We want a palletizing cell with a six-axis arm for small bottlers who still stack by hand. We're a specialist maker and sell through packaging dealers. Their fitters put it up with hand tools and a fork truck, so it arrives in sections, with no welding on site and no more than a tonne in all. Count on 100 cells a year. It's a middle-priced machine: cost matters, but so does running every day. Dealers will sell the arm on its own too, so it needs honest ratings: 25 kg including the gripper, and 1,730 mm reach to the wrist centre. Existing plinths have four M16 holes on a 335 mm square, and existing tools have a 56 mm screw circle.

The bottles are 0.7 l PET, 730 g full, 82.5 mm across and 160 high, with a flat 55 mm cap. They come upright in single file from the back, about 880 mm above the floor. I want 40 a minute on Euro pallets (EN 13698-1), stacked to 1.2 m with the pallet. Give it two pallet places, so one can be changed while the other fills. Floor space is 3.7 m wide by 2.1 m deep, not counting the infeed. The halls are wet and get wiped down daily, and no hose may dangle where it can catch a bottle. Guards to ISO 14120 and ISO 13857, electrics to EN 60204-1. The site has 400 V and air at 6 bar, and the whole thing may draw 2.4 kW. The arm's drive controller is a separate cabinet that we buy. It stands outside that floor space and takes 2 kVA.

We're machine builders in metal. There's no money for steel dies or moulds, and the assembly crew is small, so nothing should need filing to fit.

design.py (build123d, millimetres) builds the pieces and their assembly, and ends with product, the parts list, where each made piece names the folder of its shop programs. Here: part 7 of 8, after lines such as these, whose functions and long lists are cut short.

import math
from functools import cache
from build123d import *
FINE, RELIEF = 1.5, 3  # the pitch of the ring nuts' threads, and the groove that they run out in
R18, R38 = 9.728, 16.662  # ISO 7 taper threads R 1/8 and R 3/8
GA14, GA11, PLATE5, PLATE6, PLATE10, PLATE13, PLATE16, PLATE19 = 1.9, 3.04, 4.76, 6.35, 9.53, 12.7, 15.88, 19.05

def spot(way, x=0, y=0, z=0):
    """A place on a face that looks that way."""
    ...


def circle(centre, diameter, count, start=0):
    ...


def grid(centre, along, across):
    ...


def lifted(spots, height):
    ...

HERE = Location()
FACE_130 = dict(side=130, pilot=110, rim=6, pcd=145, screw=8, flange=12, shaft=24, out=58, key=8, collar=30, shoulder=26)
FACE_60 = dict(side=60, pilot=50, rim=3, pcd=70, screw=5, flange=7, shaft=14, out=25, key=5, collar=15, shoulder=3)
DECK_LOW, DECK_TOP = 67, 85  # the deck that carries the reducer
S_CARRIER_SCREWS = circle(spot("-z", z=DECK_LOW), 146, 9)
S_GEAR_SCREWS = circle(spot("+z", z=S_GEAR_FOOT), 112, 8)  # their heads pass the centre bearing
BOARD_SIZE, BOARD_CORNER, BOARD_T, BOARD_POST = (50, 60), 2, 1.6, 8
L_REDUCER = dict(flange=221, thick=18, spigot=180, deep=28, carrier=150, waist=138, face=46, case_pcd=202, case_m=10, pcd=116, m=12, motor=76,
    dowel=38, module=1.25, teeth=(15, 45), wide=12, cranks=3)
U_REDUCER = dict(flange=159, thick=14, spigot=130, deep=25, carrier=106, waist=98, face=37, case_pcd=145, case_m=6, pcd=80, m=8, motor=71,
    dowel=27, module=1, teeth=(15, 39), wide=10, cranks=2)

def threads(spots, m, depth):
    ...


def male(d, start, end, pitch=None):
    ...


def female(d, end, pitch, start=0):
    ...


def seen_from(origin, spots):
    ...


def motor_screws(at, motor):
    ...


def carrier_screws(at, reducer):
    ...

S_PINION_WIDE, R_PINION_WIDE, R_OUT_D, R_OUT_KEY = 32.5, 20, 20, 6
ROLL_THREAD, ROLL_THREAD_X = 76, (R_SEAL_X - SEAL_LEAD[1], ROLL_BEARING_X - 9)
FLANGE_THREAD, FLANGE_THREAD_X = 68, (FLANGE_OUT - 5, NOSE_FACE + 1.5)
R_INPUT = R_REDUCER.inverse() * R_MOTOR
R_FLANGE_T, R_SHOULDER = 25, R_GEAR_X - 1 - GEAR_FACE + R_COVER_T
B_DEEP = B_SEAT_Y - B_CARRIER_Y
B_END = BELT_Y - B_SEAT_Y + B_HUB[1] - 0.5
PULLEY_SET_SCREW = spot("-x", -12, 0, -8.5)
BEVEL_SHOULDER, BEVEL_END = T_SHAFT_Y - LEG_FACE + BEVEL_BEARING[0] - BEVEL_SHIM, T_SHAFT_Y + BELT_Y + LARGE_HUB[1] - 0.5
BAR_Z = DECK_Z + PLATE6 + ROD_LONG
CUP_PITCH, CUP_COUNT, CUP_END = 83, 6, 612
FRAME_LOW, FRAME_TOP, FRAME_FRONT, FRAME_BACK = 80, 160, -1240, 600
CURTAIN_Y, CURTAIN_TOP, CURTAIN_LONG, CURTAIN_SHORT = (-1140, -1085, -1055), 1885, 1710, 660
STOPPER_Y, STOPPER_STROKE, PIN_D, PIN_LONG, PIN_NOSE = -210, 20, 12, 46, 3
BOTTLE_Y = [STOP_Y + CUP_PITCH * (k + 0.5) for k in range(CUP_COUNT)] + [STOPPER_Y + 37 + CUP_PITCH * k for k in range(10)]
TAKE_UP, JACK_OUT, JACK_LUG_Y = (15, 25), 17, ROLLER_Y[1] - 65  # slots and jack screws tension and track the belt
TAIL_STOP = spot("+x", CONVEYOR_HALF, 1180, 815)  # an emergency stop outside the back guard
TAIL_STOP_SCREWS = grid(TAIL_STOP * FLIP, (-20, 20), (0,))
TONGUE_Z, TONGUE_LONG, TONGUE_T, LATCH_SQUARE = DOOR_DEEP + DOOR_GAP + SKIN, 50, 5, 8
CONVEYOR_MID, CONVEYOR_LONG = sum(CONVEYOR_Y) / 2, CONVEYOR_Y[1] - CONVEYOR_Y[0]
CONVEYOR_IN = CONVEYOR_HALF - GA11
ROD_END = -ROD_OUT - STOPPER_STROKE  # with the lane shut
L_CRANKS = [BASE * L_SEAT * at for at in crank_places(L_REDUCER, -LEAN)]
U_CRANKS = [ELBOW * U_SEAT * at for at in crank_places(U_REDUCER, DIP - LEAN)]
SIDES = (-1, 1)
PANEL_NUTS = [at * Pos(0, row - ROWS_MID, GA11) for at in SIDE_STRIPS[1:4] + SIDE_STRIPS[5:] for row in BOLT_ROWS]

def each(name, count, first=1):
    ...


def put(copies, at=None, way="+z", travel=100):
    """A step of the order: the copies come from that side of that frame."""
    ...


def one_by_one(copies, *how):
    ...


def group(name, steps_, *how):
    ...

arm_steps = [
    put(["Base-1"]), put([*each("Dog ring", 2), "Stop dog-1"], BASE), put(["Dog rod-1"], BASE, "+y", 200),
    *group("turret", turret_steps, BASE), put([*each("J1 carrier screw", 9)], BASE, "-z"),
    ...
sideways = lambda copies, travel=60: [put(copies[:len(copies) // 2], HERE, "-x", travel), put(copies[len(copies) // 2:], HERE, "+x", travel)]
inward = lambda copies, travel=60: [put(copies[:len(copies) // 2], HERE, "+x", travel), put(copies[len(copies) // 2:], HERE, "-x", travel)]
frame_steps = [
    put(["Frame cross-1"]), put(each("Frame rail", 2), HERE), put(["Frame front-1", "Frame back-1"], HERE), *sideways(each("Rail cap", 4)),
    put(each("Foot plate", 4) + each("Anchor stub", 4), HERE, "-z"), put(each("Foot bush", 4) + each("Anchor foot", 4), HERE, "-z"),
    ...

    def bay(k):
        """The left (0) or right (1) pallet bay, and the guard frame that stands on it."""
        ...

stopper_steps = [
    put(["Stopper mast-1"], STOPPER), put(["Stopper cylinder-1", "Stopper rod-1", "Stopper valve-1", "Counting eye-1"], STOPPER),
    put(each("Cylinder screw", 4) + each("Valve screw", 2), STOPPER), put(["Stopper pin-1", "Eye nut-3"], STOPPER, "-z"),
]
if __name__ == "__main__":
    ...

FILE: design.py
    conveyor_steps = [
        put(["Conveyor side-1"]), put(each("Lane nut", 3, 4), HERE, "-z", 20), put(["Fence-2", *each("Tail cover nut", 2, 3)], HERE),
        put(["End stop-1", *each("Bed tie", 4), *each("Bulkhead", 2)], HERE, "-x"),
        *group("left side", [put(["Conveyor side-2"]), put(each("Lane nut", 3), HERE, "-z", 20), put(["Fence-1", *each("Tail cover nut", 2)], HERE)], HERE, "-x"),
        *sideways(each("Tie screw", 16)), put([*each("Conveyor bed", 2), *each("Tunnel ledge", 2)], HERE, "+z", 200),
        *sideways(each("Jack lug", 2)), *sideways(each("Channel plate", 2)),
        *group("stand", [put(["Stand tie-1"]), *sideways([*each("Stand leg", 2)]), put(["Stand tie-2"], HERE),
            put(["Post cap-4", "Post cap-6"], HERE), put(["Post cap-3", "Post cap-5"], HERE, "-z"), put(each("Foot bush", 2, 15), HERE, "-z")], HERE, "-z"),
        put(each("Foot nut", 2, 15), HERE, "-z"), put(each("Foot", 2, 15), HERE, "-z"),
        put(["Tail stop box-1", "Tail stop button-1"], HERE, "+x"), put(each("Tail stop screw", 2), HERE, "-x"),
        *group("left lane", [put(["Lane rail-1"]), put(each("Lane arm", 3), HERE, "-x"), *stopper_steps], HERE),
        *group("right lane", [put(["Lane rail-2"]), put(each("Lane arm", 3, 4), HERE, "+x")], HERE),
        put(each("Lane knob", 6), HERE),
    ]
    cell_steps = [
        {"group": "frame", "steps": frame_steps}, put(["@frame"]),
        *group("cabinet", [put(["Cabinet shell-1"]), put(["Cabinet floor-1"], HERE, "-z"), put(["Cabinet roof-1"], HERE),
            put([*each("Cabinet lip", 2), "Earth stud-1"], HERE, "-y", 300), put([*each("Hinge knuckle", 3)], HERE, "-x")], HERE),
        put(each("Cabinet bolt", 4), HERE), *bay(0), *bay(1),
        *({"put": each(name, count, k * count + 1), "path": [[0, 0, 40], [side * 400, 0, 0], [0, 0, 1900]]} for name, count in (("Splice plate", 2), ("Splice bolt", 8))
            for k, side in enumerate(SIDES)),
        *group("back guard", [put(["Back rail-1"]), *sideways(["Rail end-2", "Rail end-4"]), put(each("Gate post", 2), HERE, "-z"),
            put(each("Post plate", 2, 7), HERE, "-z")], HERE, "+z", 900),
        put(each("Post bolt", 16), HERE), *sideways(each("Rail screw", 8), 80), *inward(each("Rail screw", 4, 9), 30),
        put(["Skirt panel-1"], HERE, "+y"), *group("conveyor", conveyor_steps, HERE, "+y", 1700),
        *({"put": each("Conveyor bolt", 2, 2 * k + 1), "path": [[0, 0, 60], [0, 100, 0], [side * 1600, 0, 0]]} for k, side in enumerate(SIDES)),
        put(["Power supply-1", "Breaker-1", "Starter-1", "Cell controller-1"], HERE, "-y", 300),
        put([*each("Unit screw", 8), *each("Gland", 3)], HERE, "+y", 40), put(each("Cabinet nut", 3, 2), HERE, "-y"),
        *inward([*each("Cabinet grommet", 2)], 20), put(each("Rail grommet", 8)[::2], HERE, "-z", 20),
        put(each("Rail grommet", 8)[1::2], HERE, "+y", 20), put(["Door seal-1"], HERE, "-y"),
        put(["Light foot-1", "Green light-1", "Red light-1"], HERE), put(["Cabinet nut-1"], HERE, "-z"),
        *sideways(["Long curtain-1", *each("Short curtain", 2), "Long curtain-3", *each("Short curtain", 2, 5)]),
        *inward([*each("Inner curtain screw", 12)], 30),
        {"group": "door", "steps": [put(["Door-1"]), put([*each("Door cap", 2), "Door rib-1", "Door earth stud-1"], HERE, "+y"),
            put([*each("Hinge eye", 3)], HERE, "-x"), put(["Stop collar-1"], HERE, "-y"),
            put(["Screen-1", "Start button-1", "Halt button-1", "Reset button-1", "Stop button-1", "Isolator-1", "Port-1", "Key switch-1"], HERE,
            "-y"), put(["Handle dish-1", "Handle lever-1"], HERE, "-y"),
            put([*each("Door nut", 9)], HERE, "+y"), *one_by_one(["Latch tongue-1", "Tongue washer-1", "Tongue screw-1"], HERE, "+y")]},
        {"put": ["@door"], "path": [[-9.4, 0, 0], [0, -100, 0]]},  # it is hung with the latch open
        {"put": [*each("Hinge pin", 3)], "path": [[0, 0, 55], [0, -100, 0]]},
        put(["Drum axle-1", "Drum-1"], HERE, "-z", 200), put(["Idler axle-1", "Idler-1"], HERE, "+y", 150), *sideways([*each("Axle cap", 4)], 40),
        *sideways(["Axle gland-1", *each("Axle screw", 3)], 45),
        {"put": ["Conveyor belt-1"], "in_place": "threaded"},  # and then laced
        *({"put": [f"{name}-{k}"], "path": [[0, -out, 0], [side * 100, 0, 0]]} for name, out in (("Jack nut", 10), ("Jack screw", 60))
            for k, side in enumerate(SIDES, 1)), *sideways([*each("Photo eye", 2)], 30), *inward([*each("Eye nut", 2)], 20),
        put(each("Base dowel", 2), HERE), *group("arm", arm_steps, HERE, "+z", 1000),
        *({"put": each(name, 4)[k::2], "path": [[0, 0, 60], [side * 260, 0, 0]]} for name in ("Anchor washer", "Anchor spring washer", "Anchor bolt")
            for k, side in enumerate(SIDES)),
        *inward([*each("Front panel", 2)]), *inward([*each("Side panel", 2)]), put([*each("Back panel", 2)], HERE, "+y", 1200),
        {"put": ["Gate panel-1"], "path": [[0, 40, 0], [0, 0, 1100]]}, *inward(each("Side strip", 8)),
        put(each("Back strip", 6) + each("Rail strip", 4), HERE, "+y", 30), *inward(each("Panel screw", 10), 30), put(each("Panel screw", 74, 11), HERE, "+y", 30),
        *sideways(each("Panel bolt", len(PANEL_NUTS)), 30), *inward(each("Panel nut", len(PANEL_NUTS)), 30),
        *inward(["Long curtain-2", *each("Short curtain", 2, 3), "Long curtain-4", *each("Short curtain", 2, 7)]),
        *sideways([*each("Outer curtain screw", 8)]), *sideways([*each("Curtain bolt", 4)]),
        put(["Tunnel-1"], HERE), put(each("Tunnel screw", 6), HERE), put(["Tail cover-1"], HERE, "-z", 200), put(each("Tail cover screw", 4), HERE, "-z"),
        {"put": each("Bottle", len(BOTTLE_Y)), "path": [[0, 0, 5], [0, CONVEYOR_LONG + 100, 0]],  # along the lane, with the stopper open
            "aside": {copy: [-STOPPER_STROKE, 0, 0] for copy in ("Stopper rod-1", "Stopper pin-1")}},
        put(["Pallet-1"], HERE, "-y", 1500),
    ]

    cranks = dict(zip(each("J2 crank", len(L_CRANKS)) + each("J3 crank", len(U_CRANKS)), L_CRANKS + U_CRANKS))

    guides = ["Inner guide-1", "Pallet guide-1", "Inner guide-2", "Pallet guide-2"]
    rails, ends, legs = each("Frame rail", 2), ["Frame front-1", "Frame back-1"], each("Pedestal leg", 4)
    sides = ["Conveyor side-2", "Conveyor side-1"]
    posts = [*(f"{name} post-{k}" for k in (1, 2) for name in ("Front", "Side", "Corner")), *each("Gate post", 2)]
    rivet_nut = {"bought": "blind rivet nut M8, reduced head, sheet 3-5.5, stainless", "material": "stainless steel 304", "finish": "stainless steel",
        "grams": 6, "threads": threads([Pos(0, 0, -7)], 8, 8)}
    curtain_screw = lambda length: {"bought": f"flanged button head screw M5 x {length}, class 10.9, zinc plated, ISO 7380-2", "material": "steel",
        "finish": "zinc steel", "threads": male(5, 0, -length)}
    frame_bolt = {"bought": "ISO4017 M8x25", "finish": "stainless steel"}
    product = {
        "name": "Palletizing cell with a six-axis arm",
        "yearly": 100,  # cells; the arm alone is also sold in larger numbers
        # The arm's socket screws are grade 12.9 and go in with thread locker; plugs, and threads that open into grease, with sealant.
        # Joint faces of grease rooms that have no O-ring take liquid gasket.
        "pieces": {
            "Base": {"folder": "base", "material": "cast iron", "finish": "#1c4fb4 paint"},
            "Anchor washer": {"bought": "ISO7089 M16"},
            "Anchor spring washer": {"bought": "spring lock washer DIN 127 M16, drawn flat", "material": "spring steel", "finish": "zinc steel",
                "grams": 9},
            "Anchor bolt": {"bought": "ISO4762 M16x45", "finish": "zinc steel"},
            "Base dowel": {"bought": "ISO2338 12x30"},
            "Dog rod": {"bought": "ISO2338 20x160"},
            "Dog ring": {"bought": "urethane buffer ring 19.5 x 34 x 15, 90 Shore A", "material": "TPU", "finish": "#16305e rubber", "grams": 11},
            "Stop dog": {"folder": "stop_dog", "material": "mild steel S235", "finish": "zinc steel"},
            "J1 stop pin": {"bought": "hardened dowel pin 20 m6 x 40, steel, ISO 8734", "material": "steel", "finish": "ground steel", "grams": 97},
            "Earth tag": {"bought": "ring terminal M6, 4 mm2", "material": "copper", "finish": "tin"},
            "Earth screw": {"bought": "ISO4762 M6x10", "finish": "zinc steel"},
            "J1 case O-ring": {"bought": "O-ring 204 x 2, nbr 70", "material": "rubber", "finish": "black rubber", "grams": 2.5},
            "J1 motor O-ring": {"bought": "O-ring 109 x 2, nbr 70", "material": "rubber", "finish": "black rubber", "grams": 1.3},
            "Tube O-ring": {"bought": "O-ring 69 x 2, nbr 70", "material": "rubber", "finish": "black rubber", "grams": 0.8},
            "Tube bush": {"bought": "edge protecting bush for a 62 bore", "material": "rubber", "finish": "black rubber", "grams": 8},
            "J1 carrier": {"bought": "hollow cycloidal reducer 100C, 36.75 to 1, 980 N m", "material": "steel", "finish": "ground steel",
                "grams": 10600, "threads": threads(lifted(S_CARRIER_SCREWS, DECK_LOW - DECK_TOP), 12, 24)},
            "J1 case": {"bought": "hollow cycloidal reducer 100C, 36.75 to 1, 980 N m", "material": "steel", "finish": "black steel", "grams": 7700},
            "J1 input": {"bought": "hollow cycloidal reducer 100C, 36.75 to 1, 980 N m", "material": "steel", "finish": "ground steel", "grams": 1000,
                "threads": threads(S_GEAR_SCREWS, 6, 14)},
            "J1 carrier screw": {"bought": "ISO4762 M12x35"},
            "J1 case screw": {"bought": "ISO4762 M10x40"},
            "Centre gear": {"folder": "centre_gear", "material": "case-hardening steel 16MnCr5"},
            "Centre gear screw": {"bought": "ISO4762 M6x45"},
            "Centre bearing outer ring": {"bought": "thin section bearing 80 x 100 x 10, radial, sealed, C4 clearance, 13 kN",
                "material": "bearing steel", "finish": "ground steel", "grams": 85},
            "Centre bearing inner ring": {"bought": "thin section bearing 80 x 100 x 10, radial, sealed, C4 clearance, 13 kN",
                "material": "bearing steel", "finish": "ground steel", "grams": 64},
            "Tube seal": {"bought": "rotary shaft seal 70 x 90 x 10, type A, nbr", "material": "rubber", "finish": "black rubber", "grams": 54},
            "Cable tube": {"folder": "cable_tube", "material": "steel C45", "finish": "blackened steel"},
            "Cable tube screw": {"bought": "ISO4762 M5x16"},
            "Drain elbow": {"bought": "push-in swivel elbow R 3/8 for 10 tube", "material": "brass", "finish": "nickel", "grams": 40, "threads": male(R38, 1, -9)},
            "Grease drain": {"bought": "push-in bulkhead fitting M16 for 10 tube", "material": "brass", "finish": "nickel", "grams": 34,
                "threads": male(16, 0, -14, 1)},
            "Grease drain nut": {"bought": "thin panel nut M16 x 1", "material": "brass", "finish": "nickel", "grams": 4, "threads": female(16, 4, 1)},
            "J1 outlet plug": {"bought": "blanking plug 10 for a push-in port", "material": "PP", "finish": "black plastic", "grams": 2},
            "J1 inlet plug": {"bought": "taper screw plug DIN 906 R 3/8", "material": "steel", "finish": "zinc steel", "grams": 14,
                "threads": male(R38, 1, -9)},
            "J1 stator": {"bought": "AC servo motor 1.8 kW, 11.5 N m, to 5000 rpm, 200 V, with 24 V brake and absolute encoder", "material": "steel",
                "finish": "black paint", "grams": 6000},
            "J1 brake": {"bought": "AC servo motor 1.8 kW, 11.5 N m, to 5000 rpm, 200 V, with 24 V brake and absolute encoder", "material": "steel",
                "finish": "black paint", "grams": 1900},
            "J1 encoder": {"bought": "AC servo motor 1.8 kW, 11.5 N m, to 5000 rpm, 200 V, with 24 V brake and absolute encoder",
                "material": "PBT-GF30", "finish": "black plastic", "grams": 350},
            "J1 rotor": {"bought": "AC servo motor 1.8 kW, 11.5 N m, to 5000 rpm, 200 V, with 24 V brake and absolute encoder", "material": "steel",
                "finish": "ground steel", "grams": 2450, "threads": threads([spot("-z", z=-FACE_130["out"])], 6, 18)},
            "J1 motor screw": {"bought": "ISO4762 M8x25"},
            "Base pinion": {"folder": "base_pinion", "material": "case-hardening steel 16MnCr5"},
            "Base pinion washer": {"bought": "end washer 6.4 x 32 x 3", "material": "steel", "finish": "black steel"},
            "Base pinion screw": {"bought": "ISO4762 M6x16"},
            "Connector plate": {"folder": "connector_plate", "material": "mild steel S235", "finish": "#1c4fb4 paint"},
            "Connector plate screw": {"bought": "ISO4762 M4x12"},
            "Power socket": {"bought": "circular connector MIL 40-10, 29 poles (4 of 80 A, 9 of 46 A, 16 of 13 A), keyed, 500 V, socket with its plug", "material": "aluminium",
                "finish": "#4a4f3c paint", "grams": 480},
            "Power socket screw": {"bought": "ISO4762 M4x12"},
            "Power socket nut": {"bought": "ISO4032 M4"},
            "Signal socket": {"bought": "circular connector MIL 24-28, 24 poles, keyed, 13 A, socket with its plug", "material": "aluminium",
                "finish": "#4a4f3c paint", "grams": 150},
            "Signal socket screw": {"bought": "ISO4762 M3x10"},
            "Signal socket nut": {"bought": "ISO4032 M3"},
            "Air inlet": {"bought": "push-in bulkhead fitting M14 for 6 tube", "material": "brass", "finish": "nickel", "grams": 25,
                "threads": male(14, 0, -14, 1)},
            "Air inlet nut": {"bought": "panel nut M14 x 1", "material": "brass", "finish": "nickel", "grams": 4, "threads": female(14, 4, 1)},
            "Board tray": {"folder": "board_tray", "material": "mild steel S235", "finish": "zinc steel"},
            "Tray screw": {"bought": "ISO4762 M3x6"},
            "Standoff": {"bought": "hexagon standoff M3 x 8, male-female", "material": "brass", "finish": "nickel", "grams": 2,
                "threads": male(3, 0, -3) + threads([Pos(0, 0, BOARD_POST)], 3, 6)},
            "Encoder board": {"folder": "encoder_board", "material": "FR4"},
            "Board screw": {"bought": "ISO4762 M3x6"},
            "Battery holder": {"bought": "clip holder for three AA packs", "material": "PA6", "finish": "black plastic", "grams": 8},
            "Holder screw": {"bought": "ISO4762 M3x6"},
            "Battery pack": {"bought": "encoder battery pack, lithium primary 3.6 V 2 Ah, with lead and keyed plug", "material": "PVC",
                "finish": "dark grey plastic", "grams": 19},
            "Turret": {"folder": "turret", "material": "ductile iron", "finish": "#1c4fb4 paint"},
            "Lower conduit grip": {"bought": "split grip ring for corrugated conduit 54", "material": "rubber", "finish": "black rubber", "grams": 16,
                "flexible": True},
            "Box cover": {"folder": "box_cover", "material": "mild steel S235", "finish": "#1c4fb4 paint"},
            "Box cover screw": {"bought": "ISO4762 M5x12", "finish": "zinc steel"},
            "J2 case": {"bought": "cycloidal reducer 125N, 121 to 1, 1225 N m", "material": "steel", "finish": "black steel", "grams": 4600},
            "J2 carrier": {"bought": "cycloidal reducer 125N, 121 to 1, 1225 N m", "material": "steel", "finish": "ground steel", "grams": 8300,
                "threads": threads(carrier_screws(Pos(0, 0, L_REDUCER["face"]), L_REDUCER), 12, 24)},
            "J2 crank": {"bought": "cycloidal reducer 125N, 121 to 1, 1225 N m", "material": "steel", "finish": "ground steel", "grams": 330},
            "J2 dowel": {"bought": "ISO2338 8x20"},
            "J2 case screw": {"bought": "ISO4762 M10x35"},
            "J2 carrier washer": {"bought": "ISO7089 M12", "finish": "#1c4fb4 paint"},
            "J2 carrier screw": {"bought": "ISO4762 M12x40", "finish": "#1c4fb4 paint"},
            "J2 case O-ring": {"bought": "O-ring 179 x 2, nbr 70", "material": "rubber", "finish": "black rubber", "grams": 2.2},
            "J2 motor O-ring": {"bought": "O-ring 109 x 2, nbr 70", "material": "rubber", "finish": "black rubber", "grams": 1.3},
            "J2 stator": {"bought": "AC servo motor 1.8 kW, 11.5 N m, to 5000 rpm, 200 V, with 24 V brake and absolute encoder", "material": "steel",
                "finish": "black paint", "grams": 6000},
            "J2 brake": {"bought": "AC servo motor 1.8 kW, 11.5 N m, to 5000 rpm, 200 V, with 24 V brake and absolute encoder", "material": "steel",
                "finish": "black paint", "grams": 1900},
            "J2 encoder": {"bought": "AC servo motor 1.8 kW, 11.5 N m, to 5000 rpm, 200 V, with 24 V brake and absolute encoder",
                "material": "PBT-GF30", "finish": "black plastic", "grams": 350},
            "J2 rotor": {"bought": "AC servo motor 1.8 kW, 11.5 N m, to 5000 rpm, 200 V, with 24 V brake and absolute encoder", "material": "steel",
                "finish": "ground steel", "grams": 2450, "threads": threads([spot("-z", z=-FACE_130["out"])], 6, 18)},
            "J2 motor screw": {"bought": "ISO4762 M8x25"},
            "J2 input gear": {"folder": "shoulder_input_gear", "material": "case-hardening steel 16MnCr5"},
            "J2 input screw": {"bought": "ISO4762 M6x50"},
            "J2 inlet plug": {"bought": "taper screw plug DIN 906 R 3/8", "material": "steel", "finish": "zinc steel", "grams": 14,
                "threads": male(R38, 1, -9)},
            "J2 outlet plug": {"bought": "taper screw plug DIN 906 R 3/8", "material": "steel", "finish": "zinc steel", "grams": 14,
                "threads": male(R38, 1, -9)},
            "Lower arm": {"folder": "lower_arm", "material": "aluminium A356", "finish": "#1c4fb4 paint"},
            "Arm cover": {"folder": "arm_cover", "material": "mild steel S235", "finish": "#1c4fb4 paint"},
            "Arm cover screw": {"bought": "ISO4762 M5x12"},
            "Arm cap": {"folder": "arm_cap", "material": "mild steel S235", "finish": "#1c4fb4 paint"},
            "Arm cap screw": {"bought": "ISO4762 M5x12", "finish": "zinc steel"},
            "Core plug": {"bought": "core plug DIN 443, 44", "material": "steel", "finish": "#1c4fb4 paint", "grams": 28},
            "Buffer": {"bought": "urethane stop buffer 30 x 16, M8 stud", "material": "TPU", "finish": "#16305e rubber", "grams": 22,
                "threads": male(8, 0, -12)},
            "J3 bumper": {"bought": "urethane stop roll 30 x 30 on a steel core, M12 stud", "material": "TPU", "finish": "#16305e rubber", "grams": 85,
                "threads": male(12, 0, -20)},
            "J3 case": {"bought": "cycloidal reducer 42N, 105 to 1, 412 N m", "material": "steel", "finish": "black steel", "grams": 2150},
            "J3 carrier": {"bought": "cycloidal reducer 42N, 105 to 1, 412 N m", "material": "steel", "finish": "ground steel", "grams": 3800,
                "threads": threads(carrier_screws(Pos(0, 0, U_REDUCER["face"]), U_REDUCER), 8, 16)},
            "J3 crank": {"bought": "cycloidal reducer 42N, 105 to 1, 412 N m", "material": "steel", "finish": "ground steel", "grams": 165},
            "J3 dowel": {"bought": "ISO2338 8x20"},
            "J3 case screw": {"bought": "ISO4762 M6x25"},
            "J3 carrier washer": {"bought": "ISO7089 M8", "finish": "#1c4fb4 paint"},
            "J3 carrier screw": {"bought": "ISO4762 M8x40", "finish": "#1c4fb4 paint"},
            "J3 case O-ring": {"bought": "O-ring 129 x 2, nbr 70", "material": "rubber", "finish": "black rubber", "grams": 1.6},
            "J3 motor O-ring": {"bought": "O-ring 109 x 2, nbr 70", "material": "rubber", "finish": "black rubber", "grams": 1.3},
            "J3 stator": {"bought": "AC servo motor 850 W, 5.4 N m, to 5000 rpm, 200 V, with 24 V brake and absolute encoder", "material": "steel",
                "finish": "black paint", "grams": 4100},
            "J3 brake": {"bought": "AC servo motor 850 W, 5.4 N m, to 5000 rpm, 200 V, with 24 V brake and absolute encoder", "material": "steel",
                "finish": "black paint", "grams": 1700},
            "J3 encoder": {"bought": "AC servo motor 850 W, 5.4 N m, to 5000 rpm, 200 V, with 24 V brake and absolute encoder",
                "material": "PBT-GF30", "finish": "black plastic", "grams": 350},
            "J3 rotor": {"bought": "AC servo motor 850 W, 5.4 N m, to 5000 rpm, 200 V, with 24 V brake and absolute encoder", "material": "steel",
                "finish": "ground steel", "grams": 1650, "threads": threads([spot("-z", z=-FACE_130["out"])], 6, 18)},
            "J3 motor screw": {"bought": "ISO4762 M8x25"},
            "J3 input gear": {"folder": "elbow_input_gear", "material": "case-hardening steel 16MnCr5"},
            "J3 input screw": {"bought": "ISO4762 M6x45"},
            "J3 inlet plug": {"bought": "taper screw plug DIN 906 R 3/8", "material": "steel", "finish": "zinc steel", "grams": 14,
                "threads": male(R38, 1, -9)},
            "J3 outlet plug": {"bought": "taper screw plug DIN 906 R 3/8", "material": "steel", "finish": "zinc steel", "grams": 14,
                "threads": male(R38, 1, -9)},
            "Elbow housing": {"folder": "elbow_housing", "material": "aluminium A356", "finish": "#1c4fb4 paint"},
            "Cable cover": {"folder": "cable_cover", "material": "PA12", "finish": "#1c4fb4 paint"},
            "Cable cover screw": {"bought": "ISO4762 M5x16"},
            "Upper conduit grip": {"bought": "split grip ring for corrugated conduit 54", "material": "rubber", "finish": "black rubber", "grams": 16,
                "flexible": True},
            "Elbow grommet": {"bought": "split cable grommet for a 38 hole", "material": "rubber", "finish": "black rubber", "grams": 6},
            "Gear cover": {"folder": "gear_cover", "material": "aluminium 6061-T6", "finish": "#1c4fb4 paint"},
            "Gear cover screw": {"bought": "ISO4762 M5x25"},
            "Gear cover dowel": {"bought": "ISO2338 5x16"},
            "J4 jack screw": {"bought": "ISO4026 M6x25"},
            "Roll grease screw": {"bought": "ISO4762 M6x6"},
            "Roll bearing seal": {"bought": "rotary shaft seal 90 x 110 x 12, type A, nbr", "material": "rubber", "finish": "black rubber", "grams": 78},
            "J4 grease plug": {"bought": "taper screw plug DIN 906 R 1/8", "material": "steel", "finish": "zinc steel", "grams": 4,
                "threads": male(R18, 1, -7)},
            "Roll rear seal": {"bought": "rotary shaft seal 80 x 100 x 10, type A, nbr", "material": "rubber", "finish": "black rubber", "grams": 60},
            "Roll inner seal": {"bought": "rotary shaft seal 72 x 90 x 10, type A, nbr", "material": "rubber", "finish": "black rubber", "grams": 54},
            "Roll front seal": {"bought": "rotary shaft seal 100 x 120 x 12, type A, nbr", "material": "rubber", "finish": "black rubber",
                "grams": 86},
            "Roll bearing outer ring": {"bought": "crossed roller bearing 80 x 120 x 16, split outer ring, 42.1 kN", "material": "bearing steel",
                "finish": "ground steel", "grams": 402},
            "Roll bearing inner ring": {"bought": "crossed roller bearing 80 x 120 x 16, split outer ring, 42.1 kN", "material": "bearing steel",
                "finish": "ground steel", "grams": 298},
            "Roll ring": {"folder": "roll_ring", "material": "steel C45", "finish": "#1c4fb4 paint"},
            "Roll ring screw": {"bought": "ISO4762 M5x16"},
            "Roll shaft": {"folder": "roll_shaft", "material": "alloy steel 42CrMo4", "threads": male(ROLL_THREAD, *ROLL_THREAD_X, FINE)},
            "Shaft grommet": {"bought": "cable sleeve for a 25 hole", "material": "rubber", "finish": "black rubber", "grams": 1},
            "Roll nut": {"folder": "roll_nut", "material": "alloy steel 42CrMo4", "threads": female(ROLL_THREAD, ROLL_THREAD_X[1], FINE, ROLL_THREAD_X[0])},
            "Roll gear": {"folder": "roll_gear", "material": "case-hardening steel 16MnCr5"},
            "Roll gear screw": {"bought": "ISO4762 M5x45"},
            "J4 case": {"bought": "strain wave reducer 20, high-torque, 50 to 1, 33 N m, with right-angle input", "material": "aluminium",
                "finish": "#1c4fb4 paint", "grams": 1500, "threads": threads(motor_screws(R_INPUT, FACE_60), 5, 11)},
            "J4 output": {"bought": "strain wave reducer 20, high-torque, 50 to 1, 33 N m, with right-angle input", "material": "steel", "finish": "ground steel",
                "grams": 450, "threads": threads([spot("-z", z=0.5 - R_SHOULDER - R_PINION_WIDE)], 6, 16)},
            "J4 input": {"bought": "strain wave reducer 20, high-torque, 50 to 1, 33 N m, with right-angle input", "material": "steel", "finish": "ground steel",
                "grams": 60},
            "J4 case screw": {"bought": "ISO4762 M5x35"},
            "Roll pinion": {"folder": "roll_pinion", "material": "case-hardening steel 16MnCr5"},
            "Roll pinion washer": {"bought": "end washer 6.4 x 28 x 3", "material": "steel", "finish": "black steel"},
            "Roll pinion screw": {"bought": "ISO4762 M6x16"},
            "J4 stator": {"bought": "AC servo motor 400 W, 1.27 N m, to 6000 rpm, 200 V, with 24 V brake and absolute encoder", "material": "steel",
                "finish": "black paint", "grams": 950},
            "J4 brake": {"bought": "AC servo motor 400 W, 1.27 N m, to 6000 rpm, 200 V, with 24 V brake and absolute encoder", "material": "steel",
                "finish": "black paint", "grams": 420},
            "J4 encoder": {"bought": "AC servo motor 400 W, 1.27 N m, to 6000 rpm, 200 V, with 24 V brake and absolute encoder",
                "material": "PBT-GF30", "finish": "black plastic", "grams": 70},
            "J4 rotor": {"bought": "AC servo motor 400 W, 1.27 N m, to 6000 rpm, 200 V, with 24 V brake and absolute encoder", "material": "steel",
                "finish": "ground steel", "grams": 310},
            "J4 motor screw": {"bought": "ISO4762 M5x16"},
            "Forearm": {"folder": "forearm", "material": "aluminium A356", "finish": "#1c4fb4 paint"},
            "Root screw": {"bought": "ISO4762 M8x25"},
            "Root dowel": {"bought": "ISO2338 6x16"},
            "Access plug": {"bought": "rubber hole plug 20", "material": "rubber", "finish": "black rubber", "grams": 3},
            "Left cover": {"folder": "left_cover", "material": "aluminium A356", "finish": "#1c4fb4 paint"},
            "Right cover": {"folder": "right_cover", "material": "aluminium A356", "finish": "#1c4fb4 paint"},
            "Cover gasket": {"folder": "cover_gasket", "material": "rubber", "finish": "black rubber"},
            "Left cover screw": {"bought": "ISO4762 M4x12"},
            "Right cover screw": {"bought": "ISO4762 M4x12"},
            "J5 stator": {"bought": "AC servo motor 400 W, 1.27 N m, to 6000 rpm, 200 V, with 24 V brake and absolute encoder", "material": "steel",
                "finish": "black paint", "grams": 950},
            "J5 brake": {"bought": "AC servo motor 400 W, 1.27 N m, to 6000 rpm, 200 V, with 24 V brake and absolute encoder", "material": "steel",
                "finish": "black paint", "grams": 420},
            "J5 encoder": {"bought": "AC servo motor 400 W, 1.27 N m, to 6000 rpm, 200 V, with 24 V brake and absolute encoder",
                "material": "PBT-GF30", "finish": "black plastic", "grams": 70},
            "J5 rotor": {"bought": "AC servo motor 400 W, 1.27 N m, to 6000 rpm, 200 V, with 24 V brake and absolute encoder", "material": "steel",
                "finish": "ground steel", "grams": 310},
            "J5 motor plate": {"folder": "motor_plate", "material": "mild steel S235", "finish": "zinc steel"},
            "J5 motor screw": {"bought": "ISO4762 M5x12"},
            "J5 plate washer": {"bought": "ISO7089 M4"},
            "J5 plate screw": {"bought": "ISO4762 M4x12"},
            "J5 motor pulley": {"bought": "timing pulley HTD 3M, 30 teeth, 9 mm belt, bore 14, keyway", "material": "aluminium",
                "finish": "aluminium", "grams": 18, "threads": threads([PULLEY_SET_SCREW], 4, 5)},
            "J5 motor pulley screw": {"bought": "ISO4026 M4x5"},
            "J5 belt": {"bought": "timing belt round-tooth 3 mm, 9 wide, endless, 900 long, 300 teeth", "material": "rubber",
                "finish": "black rubber", "grams": 18, "flexible": True},
            "J6 stator": {"bought": "AC servo motor 400 W, 1.27 N m, to 6000 rpm, 200 V, with 24 V brake and absolute encoder", "material": "steel",
                "finish": "black paint", "grams": 950},
            "J6 brake": {"bought": "AC servo motor 400 W, 1.27 N m, to 6000 rpm, 200 V, with 24 V brake and absolute encoder", "material": "steel",
                "finish": "black paint", "grams": 420},
            "J6 encoder": {"bought": "AC servo motor 400 W, 1.27 N m, to 6000 rpm, 200 V, with 24 V brake and absolute encoder",
                "material": "PBT-GF30", "finish": "black plastic", "grams": 70},
            "J6 rotor": {"bought": "AC servo motor 400 W, 1.27 N m, to 6000 rpm, 200 V, with 24 V brake and absolute encoder", "material": "steel",
                "finish": "ground steel", "grams": 310},
            "J6 motor plate": {"folder": "motor_plate", "material": "mild steel S235", "finish": "zinc steel"},
            "J6 motor screw": {"bought": "ISO4762 M5x12"},
            "J6 plate washer": {"bought": "ISO7089 M4"},
            "J6 plate screw": {"bought": "ISO4762 M4x12"},
            "J6 motor pulley": {"bought": "timing pulley HTD 3M, 30 teeth, 9 mm belt, bore 14, keyway", "material": "aluminium",
                "finish": "aluminium", "grams": 18, "threads": threads([PULLEY_SET_SCREW], 4, 5)},
            "J6 motor pulley screw": {"bought": "ISO4026 M4x5"},
            "J6 belt": {"bought": "timing belt round-tooth 3 mm, 9 wide, endless, 801 long, 267 teeth", "material": "rubber",
                "finish": "black rubber", "grams": 16, "flexible": True},
            "J5 case": {"bought": "strain wave reducer, short cup unit 25 with crossed roller bearing and input shaft, 80 to 1, 63 N m", "material": "steel",
                "finish": "black steel", "grams": 620},
            "J5 output": {"bought": "strain wave reducer, short cup unit 25 with crossed roller bearing and input shaft, 80 to 1, 63 N m", "material": "steel",
                "finish": "ground steel", "grams": 420, "threads": threads(circle(spot("-z", z=-B_DEEP), 36, 6), 6, 13)},
            "J5 wave generator": {"bought": "strain wave reducer, short cup unit 25 with crossed roller bearing and input shaft, 80 to 1, 63 N m", "material": "steel",
                "finish": "ground steel", "grams": 170, "threads": threads([Pos(0, 0, B_END)], 5, 12)},
            "J5 input cover": {"folder": "input_cover", "material": "steel C45"},
            "J5 input bearing outer ring": {"bought": "deep groove ball bearing 6902-2RS, 15 x 28 x 7, sealed", "material": "bearing steel",
                "finish": "ground steel", "grams": 10},
            "J5 input bearing inner ring": {"bought": "deep groove ball bearing 6902-2RS, 15 x 28 x 7, sealed", "material": "bearing steel",
                "finish": "ground steel", "grams": 6},
            "J5 pilot bearing outer ring": {"bought": "deep groove ball bearing 6900-2RS, 10 x 22 x 6, sealed", "material": "bearing steel",
                "finish": "ground steel", "grams": 7},
            "J5 pilot bearing inner ring": {"bought": "deep groove ball bearing 6900-2RS, 10 x 22 x 6, sealed", "material": "bearing steel",
                "finish": "ground steel", "grams": 3},
            "J5 case screw": {"bought": "ISO4762 M4x16"},
            "J5 input pulley": {"bought": "timing pulley HTD 3M, 30 teeth, 9 mm belt, bore 15, keyway", "material": "aluminium",
                "finish": "aluminium", "grams": 14},
            "J5 input pulley screw": {"bought": "ISO10642 M5x12"},
            "Wrist body": {"folder": "wrist_body", "material": "aluminium A356", "finish": "#1c4fb4 paint"},
            "J5 output screw": {"bought": "ISO4762 M6x20"},
            "End cap": {"bought": "sealing end cap 52 x 4.5, nbr", "material": "rubber", "finish": "black rubber", "grams": 12},
            "Trunnion": {"folder": "trunnion", "material": "steel C45"},
            "Trunnion screw": {"bought": "ISO4762 M4x20"},
            "Fork bearing outer ring": {"bought": "thin section bearing 80 x 100 x 10, radial, sealed, C4 clearance, 13 kN",
                "material": "bearing steel", "finish": "ground steel", "grams": 85},
            "Fork bearing inner ring": {"bought": "thin section bearing 80 x 100 x 10, radial, sealed, C4 clearance, 13 kN",
                "material": "bearing steel", "finish": "ground steel", "grams": 64},
            "Bevel bearing outer ring": {"bought": "double row angular contact bearing 3002-2RS, 15 x 32 x 13, sealed", "material": "bearing steel",
                "finish": "ground steel", "grams": 29},
            "Bevel bearing inner ring": {"bought": "double row angular contact bearing 3002-2RS, 15 x 32 x 13, sealed", "material": "bearing steel",
                "finish": "ground steel", "grams": 16},
            "Bevel circlip": {"bought": "internal circlip DIN 472, 32 x 1.2", "material": "spring steel", "finish": "black steel", "grams": 2, "flexible": True},
            "Bevel spacer": {"bought": "shim ring 15 x 20, 0.5 thick in steps of 0.05", "material": "steel", "finish": "ground steel"},
            "Pulley key": {"bought": "parallel key DIN 6885 B 5 x 5 x 10", "material": "steel", "finish": "ground steel"},
            "Bevel pinion": {"bought": "straight bevel pinion shaft, module 1.5, 15 teeth, case-hardened", "material": "steel",
                "finish": "ground steel", "grams": 52, "threads": threads([Pos(0, 0, BEVEL_END)], 5, 12)},
            "Large pulley": {"bought": "timing pulley HTD 3M, 90 teeth, 9 mm belt, bore 15, keyway", "material": "aluminium",
                "finish": "aluminium", "grams": 110},
            "Large pulley washer": {"bought": "countersunk end washer 5.5 x 22 x 3", "material": "steel", "finish": "black steel"},
            "Large pulley screw": {"bought": "ISO10642 M5x12"},
            "Bevel gear": {"bought": "straight bevel gear, module 1.5, 30 teeth, bore 10, case-hardened", "material": "steel",
                "finish": "ground steel", "grams": 62},
            "Bevel pin": {"bought": "spring pin ISO 8752, 4 x 18", "material": "spring steel", "finish": "black steel", "grams": 1.1},
            "Bevel shim": {"bought": "thrust washer 12 x 21 x 1.5, bronze", "material": "bronze", "finish": "bronze", "grams": 3},
            "Twist pinion": {"folder": "twist_pinion", "material": "case-hardening steel 16MnCr5"},
            "Pinion sleeve": {"folder": "pinion_sleeve", "material": "alloy steel 42CrMo4"},
            "Needle bearing": {"bought": "needle roller bush HK1210, bore 12, outside 16, 10 wide", "material": "bearing steel", "finish": "ground steel",
                "grams": 5},
            "Sleeve lock": {"bought": "ISO4026 M4x12"},
            "Sleeve cap": {"bought": "sealing end cap 22 x 4, nbr", "material": "rubber", "finish": "black rubber", "grams": 3},
            "Flange rear seal": {"bought": "rotary shaft seal 55 x 63 x 5, type A, nbr", "material": "rubber", "finish": "black rubber", "grams": 19},
            "Flange bearing outer ring": {"bought": "crossed roller bearing 70 x 100 x 13, split outer ring, 27.7 kN", "material": "bearing steel",
                "finish": "ground steel", "grams": 200},
            "Flange bearing inner ring": {"bought": "crossed roller bearing 70 x 100 x 13, split outer ring, 27.7 kN", "material": "bearing steel",
                "finish": "ground steel", "grams": 150},
            "Flange": {"folder": "flange", "material": "case-hardening steel 16MnCr5", "threads": male(FLANGE_THREAD, *FLANGE_THREAD_X, FINE)},
            "Flange spacer": {"bought": "bearing spacer 70 x 78 x 6.5, ground", "material": "steel", "finish": "ground steel"},
            "Flange nut": {"folder": "flange_nut", "material": "alloy steel 42CrMo4",
                "threads": female(FLANGE_THREAD, FLANGE_THREAD_X[1], FINE, FLANGE_THREAD_X[0])},
            "Flange ring": {"folder": "flange_ring", "material": "steel C45", "finish": "#1c4fb4 paint"},
            "Flange ring screw": {"bought": "ISO4762 M3x16"},
            "Flange seal": {"bought": "rotary shaft seal 80 x 95 x 8, type A, nbr", "material": "rubber", "finish": "black rubber", "grams": 48},
            "Grease screw": {"bought": "ISO4762 M6x6"},
            "Tool plate": {"folder": "tool_plate", "material": "aluminium 6061-T6", "finish": "aluminium"},
            "Tool screw": {"bought": "ISO4762 M4x16"},
            "Tool dowel": {"bought": "ISO2338 4x10"},
            "Cheek dowel": {"bought": "ISO2338 5x16"},
            "Cheek": {"folder": "cheek", "material": "aluminium 5052-H32", "finish": "aluminium"},
            "Cheek bolt": {"bought": "ISO4762 M6x25"},
            "Cheek nut": {"bought": "CLINCH M6"},
            "Column web": {"folder": "column_web", "material": "aluminium 5052-H32", "finish": "aluminium"},
            "Web screw": {"bought": "ISO4762 M5x12"},
            "Web nut": {"bought": "ISO7040 M5"},
            "Spacer": {"folder": "spacer", "material": "aluminium 6061-T6", "finish": "black anodised aluminium"},
            "Cheek screw": {"bought": "ISO4762 M6x16"},
            "Gripper deck": {"folder": "gripper_deck", "material": "aluminium 6061-T6", "finish": "aluminium"},
            "Deck screw": {"bought": "ISO4762 M6x16"},
            "Rod": {"folder": "rod", "material": "aluminium 6061-T6", "finish": "aluminium"},
            "Upper rod screw": {"bought": "ISO4762 M6x16"},
            "Cup bar": {"folder": "cup_bar", "material": "aluminium 6061-T6", "finish": "aluminium"},
            "Lower rod screw": {"bought": "ISO4762 M6x16"},
            "Plunger": {"bought": "spring plunger for a suction cup, M16, with check valve and hose tee", "material": "aluminium",
                "finish": "dark grey plastic", "grams": 110,
                "threads": male(16, 0, PLATE6 + 9, 1) + threads([Pos(0, 0, CUP_END - BAR_Z - 38)], 10, 7)},
            "Plunger nut": {"bought": "panel nut M16 x 1", "material": "brass", "finish": "nickel", "grams": 8, "threads": female(16, 6, 1)},
            "Suction cup": {"bought": "bellows suction cup 38 with M10 nipple", "material": "rubber", "finish": "black rubber", "grams": 16,
                "threads": male(10, 0, -6)},
            "Tee plug": {"bought": "blanking plug 6 for a push-in port", "material": "PP", "finish": "black plastic", "grams": 1},
            "Ejector": {"bought": "vacuum ejector with 24 V 2 W valve and vacuum switch", "material": "aluminium", "finish": "#c9a0a0 plastic",
                "grams": 260, "threads": threads(grid(spot("-z"), (0,), (-20, 20)), 6, 14)},
            "Ejector screw": {"bought": "ISO4762 M6x16"},
            "Frame rail": {"folder": "frame_rail", "material": "stainless steel 304", "finish": "brushed stainless steel"},
            "Frame front": {"folder": "frame_front", "material": "stainless steel 304", "finish": "brushed stainless steel"},
            "Frame back": {"folder": "frame_back", "material": "stainless steel 304", "finish": "brushed stainless steel"},
            "Rail cap": {"folder": "outrigger_cap", "material": "stainless steel 304", "finish": "brushed stainless steel"},
            "Frame cross": {"folder": "frame_cross", "material": "stainless steel 304", "finish": "brushed stainless steel"},
            "Pallet guide": {"folder": "pallet_guide", "material": "stainless steel 304", "finish": "brushed stainless steel"},
            "Inner guide": {"folder": "inner_guide", "material": "stainless steel 304", "finish": "brushed stainless steel"},
            "Splice plate": {"folder": "splice_plate", "material": "stainless steel 304", "finish": "brushed stainless steel"},
            "Eye tab": {"folder": "eye_tab", "material": "stainless steel 304", "finish": "brushed stainless steel"},
            "Foot plate": {"folder": "foot_plate", "material": "stainless steel 304", "finish": "brushed stainless steel"},
            "Pad bearer": {"folder": "pad_bearer", "material": "stainless steel 304", "finish": "brushed stainless steel"},
            "Splice nut": rivet_nut,
            "Splice bolt": frame_bolt,
            "Pallet eye": {"bought": "diffuse photo-eye M18, 24 V 1 W", "material": "PBT-GF30", "finish": "black plastic", "grams": 25,
                "threads": male(18, 0, -14, 1)},
            "Pallet eye nut": {"bought": "panel nut M18 x 1", "material": "PA6", "finish": "black plastic", "grams": 2, "threads": female(18, 4, 1)},
            "Anchor foot": {"folder": "anchor_foot", "material": "stainless steel 304", "finish": "brushed stainless steel"},
            "Anchor stub": {"folder": "anchor_stub", "material": "stainless steel 304", "finish": "brushed stainless steel"},
            "Nose cap": {"folder": "nose_cap", "material": "stainless steel 304", "finish": "brushed stainless steel"},
            "Guide cap": {"folder": "guide_cap", "material": "stainless steel 304", "finish": "brushed stainless steel"},
            "Bay stop": {"folder": "bay_stop", "material": "stainless steel 304", "finish": "brushed stainless steel"},
            "Outrigger": {"folder": "outrigger", "material": "stainless steel 304", "finish": "brushed stainless steel"},
            "Outrigger cap": {"folder": "outrigger_cap", "material": "stainless steel 304", "finish": "brushed stainless steel"},
            "Foot bush": {"folder": "foot_bush", "material": "stainless steel 304", "finish": "brushed stainless steel"},
            "Foot": {"bought": "levelling foot M16, 100 across, 20 kN", "material": "stainless steel", "finish": "polished stainless steel",
                "grams": 420, "threads": male(16, 32, FRAME_LOW - 6)},
            "Foot nut": {"bought": "ISO4035 M16", "finish": "stainless steel"},
            "Pedestal leg": {"folder": "pedestal_leg", "material": "stainless steel 304", "finish": "brushed stainless steel"},
            "Pedestal beam": {"folder": "pedestal_beam", "material": "stainless steel 304", "finish": "brushed stainless steel"},
            "Beam cap": {"folder": "beam_cap", "material": "stainless steel 304", "finish": "brushed stainless steel"},
            "Pedestal tie": {"folder": "pedestal_tie", "material": "stainless steel 304", "finish": "brushed stainless steel"},
            "Bearer": {"folder": "bearer", "material": "stainless steel 304", "finish": "brushed stainless steel"},
            "Brace": {"folder": "brace", "material": "stainless steel 304", "finish": "brushed stainless steel"},
            "Mounting pad": {"folder": "mounting_pad", "material": "stainless steel 304", "finish": "brushed stainless steel"},
            "Front post": {"folder": "front_post", "material": "stainless steel 304", "finish": "brushed stainless steel"},
            "Side post": {"folder": "side_post", "material": "stainless steel 304", "finish": "brushed stainless steel"},
            "Corner post": {"folder": "corner_post", "material": "stainless steel 304", "finish": "brushed stainless steel"},
            "Gate post": {"folder": "gate_post", "material": "stainless steel 304", "finish": "brushed stainless steel"},
            "Post plate": {"folder": "post_plate", "material": "stainless steel 304", "finish": "brushed stainless steel"},
            "Rail end": {"folder": "rail_end", "material": "stainless steel 304", "finish": "brushed stainless steel"},
            "Post nut": rivet_nut,
            "Post bolt": frame_bolt,
            "Rail screw": {"bought": "ISO4762 M6x10", "finish": "stainless steel"},
            "Side rail": {"folder": "side_rail", "material": "stainless steel 304", "finish": "brushed stainless steel"},
            "Post cap": {"folder": "post_cap", "material": "stainless steel 304", "finish": "brushed stainless steel"},
            "Corner cap": {"folder": "post_cap", "material": "stainless steel 304", "finish": "brushed stainless steel"},
            "Back rail": {"folder": "back_rail", "material": "stainless steel 304", "finish": "brushed stainless steel"},
            "Front rail": {"folder": "front_rail", "material": "stainless steel 304", "finish": "brushed stainless steel"},
            "Front panel": {"folder": "front_panel", "material": "PC", "finish": "clear"},
            "Side panel": {"folder": "side_panel", "material": "PC", "finish": "clear"},
            "Back panel": {"folder": "back_panel", "material": "PC", "finish": "clear"},
            "Gate panel": {"folder": "gate_panel", "material": "PC", "finish": "clear"},
            "Skirt panel": {"folder": "skirt_panel", "material": "PC", "finish": "clear"},
            "Side flat": {"folder": "side_flat", "material": "stainless steel 304", "finish": "brushed stainless steel"},
            "Corner flat": {"folder": "corner_flat", "material": "stainless steel 304", "finish": "brushed stainless steel"},
            "Kick plate": {"folder": "kick_plate", "material": "stainless steel 304", "finish": "brushed stainless steel"},
            "Side strip": {"folder": "side_strip", "material": "stainless steel 304", "finish": "brushed stainless steel"},
            "Back strip": {"folder": "back_strip", "material": "stainless steel 304", "finish": "brushed stainless steel"},
            "Rail strip": {"folder": "rail_strip", "material": "stainless steel 304", "finish": "brushed stainless steel"},
            "Panel screw": {"bought": "TAPPING 4.8x16", "finish": "stainless steel"},
            "Panel bolt": {"bought": "ISO7380 M6x20", "finish": "stainless steel"},
            "Panel nut": {"bought": "ISO7040 M6", "finish": "stainless steel"},
            "Long curtain": {"bought": "safety light curtain, type 4, 24 V 5 W, 1710 long", "material": "aluminium", "finish": "#e8b020 paint",
                "grams": 2300, "threads": threads([spot("-x", z=-down) for down in (60, CURTAIN_LONG - 60)], 5, 13)},
            "Short curtain": {"bought": "safety light curtain, type 4, 24 V 5 W, 660 long", "material": "aluminium", "finish": "#e8b020 paint",
                "grams": 600, "threads": threads([spot("-x", z=-down) for down in (60, CURTAIN_SHORT - 60)], 5, 13)},
            "Inner curtain screw": curtain_screw(12),
            "Outer curtain screw": curtain_screw(12),
            "Curtain bolt": curtain_screw(16),
            "Rail grommet": {"bought": "cable bush for a 13 hole", "material": "rubber", "finish": "black rubber", "grams": 1},
            "Cabinet shell": {"folder": "cabinet_shell", "material": "stainless steel 304", "finish": "brushed stainless steel"},
            "Cabinet floor": {"folder": "cabinet_floor", "material": "stainless steel 304", "finish": "brushed stainless steel"},
            "Cabinet roof": {"folder": "cabinet_roof", "material": "stainless steel 304", "finish": "brushed stainless steel"},
            "Door": {"folder": "door", "material": "stainless steel 304", "finish": "brushed stainless steel"},
            "Cabinet lip": {"folder": "cabinet_lip", "material": "stainless steel 304", "finish": "brushed stainless steel"},
            "Door seal": {"bought": "self-adhesive foam seal 11 x 6, epdm", "material": "foam", "finish": "black rubber", "grams": 45},
            "Door cap": {"folder": "door_cap", "material": "stainless steel 304", "finish": "brushed stainless steel"},
            "Door rib": {"folder": "door_rib", "material": "stainless steel 304", "finish": "brushed stainless steel"},
            "Hinge knuckle": {"bought": "weld-on hinge knuckle 12 x 30, straight flag", "material": "stainless steel 304",
                "finish": "stainless steel", "grams": 34},
            "Hinge eye": {"bought": "weld-on hinge knuckle 12 x 30, cranked flag", "material": "stainless steel 304", "finish": "stainless steel",
                "grams": 55},
            "Hinge pin": {"bought": "grooved pin with round head 6 x 50", "material": "stainless steel 304", "finish": "stainless steel",
                "grams": 13},
            "Screen": {"bought": "touch panel 5.7 inch, 24 V 7 W, for a 22 hole", "material": "PC", "finish": "light grey plastic", "grams": 450,
                "threads": male(22, 0, -14, 1.5)},
            "Start button": {"bought": "push button 22, 24 V", "material": "PC", "finish": "green plastic", "grams": 40,
                "threads": male(22, 0, -14, 1.5)},
            "Halt button": {"bought": "push button 22, 24 V", "material": "PC", "finish": "red plastic", "grams": 40,
                "threads": male(22, 0, -14, 1.5)},
            "Reset button": {"bought": "push button 22, 24 V", "material": "PC", "finish": "white plastic", "grams": 40,
                "threads": male(22, 0, -14, 1.5)},
            "Stop button": {"bought": "emergency stop 22, 40 head, twist release, 2 NC", "material": "PC", "finish": "red plastic", "grams": 70,
                "threads": male(22, 0, -14, 1.5)},
            "Stop collar": {"bought": "emergency stop collar 66", "material": "PC", "finish": "yellow plastic", "grams": 4},
            "Isolator": {"bought": "main switch 3 pole 400 V 25 A, lockable, with shrouded supply terminals", "material": "PC", "finish": "black plastic", "grams": 180,
                "threads": male(22, 0, -14, 1.5)},
            "Port": {"bought": "service port with lid", "material": "PC", "finish": "dark grey plastic", "grams": 150,
                "threads": male(22, 0, -14, 1.5)},
            "Key switch": {"bought": "key switch 22, 24 V", "material": "PC", "finish": "chrome", "grams": 60, "threads": male(22, 0, -14, 1.5)},
            "Handle dish": {"bought": "quarter-turn swing handle with friction seal", "material": "PC", "finish": "black plastic", "grams": 70,
                "threads": male(22, 0, -14, 1.5)},
            "Handle lever": {"bought": "quarter-turn swing handle with friction seal", "material": "zinc", "finish": "black paint", "grams": 190,
                "threads": threads([spot("-z", z=-TONGUE_Z - TONGUE_T + 0.3)], 5, 12)},
            "Latch tongue": {"bought": "cam 50 with ramps, for an 8 square", "material": "steel", "finish": "zinc steel", "grams": 40},
            "Tongue washer": {"bought": "large washer ISO 7093 5.3 x 15 x 1.2", "material": "stainless steel 304", "finish": "stainless steel"},
            "Tongue screw": {"bought": "ISO4762 M5x12"},
            "Light foot": {"bought": "stack light 70, red and green, 24 V 4 W", "material": "PC", "finish": "#5a7484 plastic", "grams": 220,
                "threads": male(22, 0, -14, 1.5)},
            "Green light": {"bought": "stack light 70, red and green, 24 V 4 W", "material": "PC", "finish": "green plastic", "grams": 70},
            "Red light": {"bought": "stack light 70, red and green, 24 V 4 W", "material": "PC", "finish": "#e02848 plastic", "grams": 70},
            "Gland": {"bought": "cable gland M22 x 1.5", "material": "PA6", "finish": "grey plastic", "grams": 14, "threads": male(22, 0, -10, 1.5)},
            "Door nut": {"bought": "panel nut M22 x 1.5", "material": "PA6", "finish": "black plastic", "grams": 3, "threads": female(22, 6, 1.5)},
            "Cabinet nut": {"bought": "panel nut M22 x 1.5", "material": "PA6", "finish": "black plastic", "grams": 3, "threads": female(22, 6, 1.5)},
            "Power supply": {"bought": "enclosed power supply 400 V to 24 V 240 W, fused", "material": "aluminium", "finish": "aluminium",
                "grams": 900, "threads": threads(grid(spot("-z"), (0,), (-40, 40)), 5, 13)},
            "Cell controller": {"bought": "cell controller with two-channel safety relay and two muting zones, 24 V 15 W", "material": "PC", "finish": "dark grey plastic",
                "grams": 1100, "threads": threads(grid(spot("-z"), (0,), (-40, 40)), 5, 13)},
            "Breaker": {"bought": "enclosed circuit breaker, 3 pole, 400 V, C 6 A", "material": "PC", "finish": "light grey plastic", "grams": 450,
                "threads": threads(grid(spot("-z"), (0,), (-40, 40)), 5, 13)},
            "Starter": {"bought": "enclosed safety motor starter, 400 V, overload set to 0.3 A, 24 V coil", "material": "PC",
                "finish": "light grey plastic", "grams": 400, "threads": threads(grid(spot("-z"), (0,), (-40, 40)), 5, 13)},
            "Earth stud": {"bought": "weld-on earthing boss 25 with M6 stud, nuts and ring terminals", "material": "stainless steel 304",
                "finish": "stainless steel", "grams": 18},
            "Door earth stud": {"bought": "weld-on earthing boss 25 with M6 stud, nuts and ring terminals", "material": "stainless steel 304",
                "finish": "stainless steel", "grams": 18},
            "Cabinet grommet": {"bought": "cable bush for a 22.5 hole", "material": "rubber", "finish": "black rubber", "grams": 2},
            "Unit screw": {"bought": "ISO4762 M5x12"},
            "Junction box": {"bought": "stainless junction box 90 x 96 x 128 with terminals, a gland and a cable entry frame",
                "material": "stainless steel 304", "finish": "brushed stainless steel", "grams": 900},
            "Box window": {"bought": "stainless junction box 90 x 96 x 128 with terminals, a gland and a cable entry frame", "material": "PC",
                "finish": "black plastic", "grams": 20},
            "Cabinet floor nut": rivet_nut,
            "Cabinet bolt": frame_bolt,
            "Conveyor nut": rivet_nut,
            "Conveyor bolt": {"bought": "ISO4017 M8x20", "finish": "stainless steel"},
            "Conveyor side": {"folder": "conveyor_side", "material": "stainless steel 304", "finish": "brushed stainless steel"},
            "Conveyor bed": {"folder": "conveyor_bed", "material": "stainless steel 304", "finish": "brushed stainless steel"},
            "Bed tie": {"folder": "bed_tie", "material": "stainless steel 304", "finish": "brushed stainless steel"},
            "Bulkhead": {"folder": "bulkhead", "material": "stainless steel 304", "finish": "brushed stainless steel"},
            "Channel plate": {"folder": "channel_plate", "material": "stainless steel 304", "finish": "brushed stainless steel"},
            "Tunnel ledge": {"folder": "tunnel_ledge", "material": "stainless steel 304", "finish": "brushed stainless steel"},
            "Tail cover": {"folder": "tail_cover", "material": "stainless steel 304", "finish": "brushed stainless steel"},
            "Tie screw": {"bought": "ISO4017 M6x12", "finish": "stainless steel"},
            "Tunnel": {"folder": "tunnel", "material": "PC", "finish": "clear"},
            "Tunnel screw": {"bought": "TAPPING 4.8x13", "finish": "stainless steel"},
            "Tail cover nut": {"bought": "CLINCH M6", "finish": "stainless steel"},
            "Tail cover screw": {"bought": "ISO4017 M6x12", "finish": "stainless steel"},
            "Tail stop box": {"bought": "enclosed emergency stop, 40 head, twist release, 2 NC, screwed on from behind", "material": "ABS", "finish": "yellow plastic", "grams": 125,
                "threads": threads(seen_from(TAIL_STOP, TAIL_STOP_SCREWS), 5, 13)},
            "Tail stop button": {"bought": "enclosed emergency stop, 40 head, twist release, 2 NC, screwed on from behind", "material": "PA6", "finish": "red plastic", "grams": 14},
            "Tail stop screw": {"bought": "ISO4762 M5x12"},
            "Fence": {"folder": "fence", "material": "stainless steel 304", "finish": "brushed stainless steel"},
            "End stop": {"folder": "end_stop", "material": "stainless steel 304", "finish": "brushed stainless steel"},
            "Lane rail": {"folder": "lane_rail", "material": "stainless steel 304", "finish": "brushed stainless steel"},
            "Lane arm": {"folder": "lane_arm", "material": "stainless steel 304", "finish": "brushed stainless steel"},
            "Lane nut": {"bought": "CLINCH M6", "finish": "stainless steel"},
            "Lane knob": {"bought": "star knob 32, M6x20 stud, DIN 6336", "material": "PA6-GF30", "finish": "black plastic", "grams": 16,
                "threads": male(6, 0, -20)},
            "Stopper mast": {"folder": "stopper_mast", "material": "stainless steel 304", "finish": "brushed stainless steel"},
            "Stopper cylinder": {"bought": "compact air cylinder 16 x 20, double-acting, outside thread M6, with push-in flow controls", "material": "aluminium",
                "finish": "black anodised aluminium", "grams": 105},
            "Stopper rod": {"bought": "compact air cylinder 16 x 20, double-acting, outside thread M6, with push-in flow controls", "material": "stainless steel",
                "finish": "polished stainless steel", "grams": 25, "threads": male(6, ROD_END, ROD_END - 12)},
            "Stopper pin": {"folder": "stopper_pin", "material": "acetal (POM)", "finish": "black plastic"},
            "Cylinder screw": {"bought": "ISO4762 M3x60", "finish": "stainless steel"},

            "Stopper valve": {"bought": "solenoid valve 5/2, spring return, 24 V 1 W, with push-in ports and silencers", "material": "aluminium",
                "finish": "black plastic", "grams": 60},
            "Valve screw": {"bought": "ISO4762 M3x20", "finish": "stainless steel"},
            "Counting eye": {"bought": "diffuse photo-eye M18, 24 V 1 W", "material": "PBT-GF30", "finish": "black plastic", "grams": 25,
                "threads": male(18, 0, -14, 1)},
            "Photo eye": {"bought": "through-beam photo-eye M18, sender and receiver, 24 V 1 W", "material": "PBT-GF30", "finish": "black plastic",
                "grams": 25, "threads": male(18, 0, -14, 1)},
            "Eye nut": {"bought": "panel nut M18 x 1", "material": "PA6", "finish": "black plastic", "grams": 2, "threads": female(18, 4, 1)},
            "Jack lug": {"folder": "jack_lug", "material": "stainless steel 304", "finish": "brushed stainless steel",
                "threads": threads([Pos(JACK_OUT, 0, PLATE13)], 10, PLATE13)},
            "Jack nut": {"bought": "ISO4032 M10", "finish": "stainless steel"},
            "Jack screw": {"bought": "ISO4017 M10x80", "finish": "stainless steel"},
            "Cable tray": {"folder": "cable_tray", "material": "stainless steel 304", "finish": "brushed stainless steel"},
            "Stand leg": {"folder": "stand_leg", "material": "stainless steel 304", "finish": "brushed stainless steel"},
            "Stand tie": {"folder": "stand_tie", "material": "stainless steel 304", "finish": "brushed stainless steel"},
            "Drum axle": {"bought": "drum motor 100, 400 V 90 W, 0.3 m/s, 14 N m", "material": "steel", "finish": "stainless steel", "grams": 1700,
                "threads": threads([spot("+z", z=CONVEYOR_IN), spot("-z", z=-CONVEYOR_IN)], 12, 24)},
            "Drum": {"bought": "drum motor 100, 400 V 90 W, 0.3 m/s, 14 N m", "material": "steel", "finish": "stainless steel", "grams": 5800},
            "Idler axle": {"bought": "idler roller 100 on ball bearings", "material": "steel", "finish": "stainless steel", "grams": 1700,
                "threads": threads([spot("+z", z=CONVEYOR_IN), spot("-z", z=-CONVEYOR_IN)], 12, 24)},
            "Idler": {"bought": "idler roller 100 on ball bearings", "material": "steel", "finish": "stainless steel", "grams": 2400},
            "Axle cap": {"folder": "axle_cap", "material": "stainless steel 304", "finish": "brushed stainless steel"},
            "Axle gland": {"bought": "hollow screw M12 x 35 with cable gland, for a drum motor", "material": "stainless steel 304",
                "finish": "stainless steel", "grams": 55, "threads": male(12, 0, -35)},
            "Axle screw": {"bought": "ISO4762 M12x35", "finish": "stainless steel"},
            "Conveyor belt": {"bought": "accumulation conveyor belt with a low-friction polyester face (mu 0.2), laced, 300 x 3, with a K6 guide",
                "material": "TPU", "finish": "dark grey rubber", "grams": 5200, "flexible": True},
            "Bottle": {"bought": "filled bottle 0.7 l", "material": "PET", "finish": "#d8cf7a plastic", "grams": 730, "prop": True},
            "Pallet": {"bought": "Euro pallet 1200 x 800", "material": "pine", "finish": "#a8826a wood", "grams": 23000, "prop": True},
        },
        "bodies": {
            "cell": [],
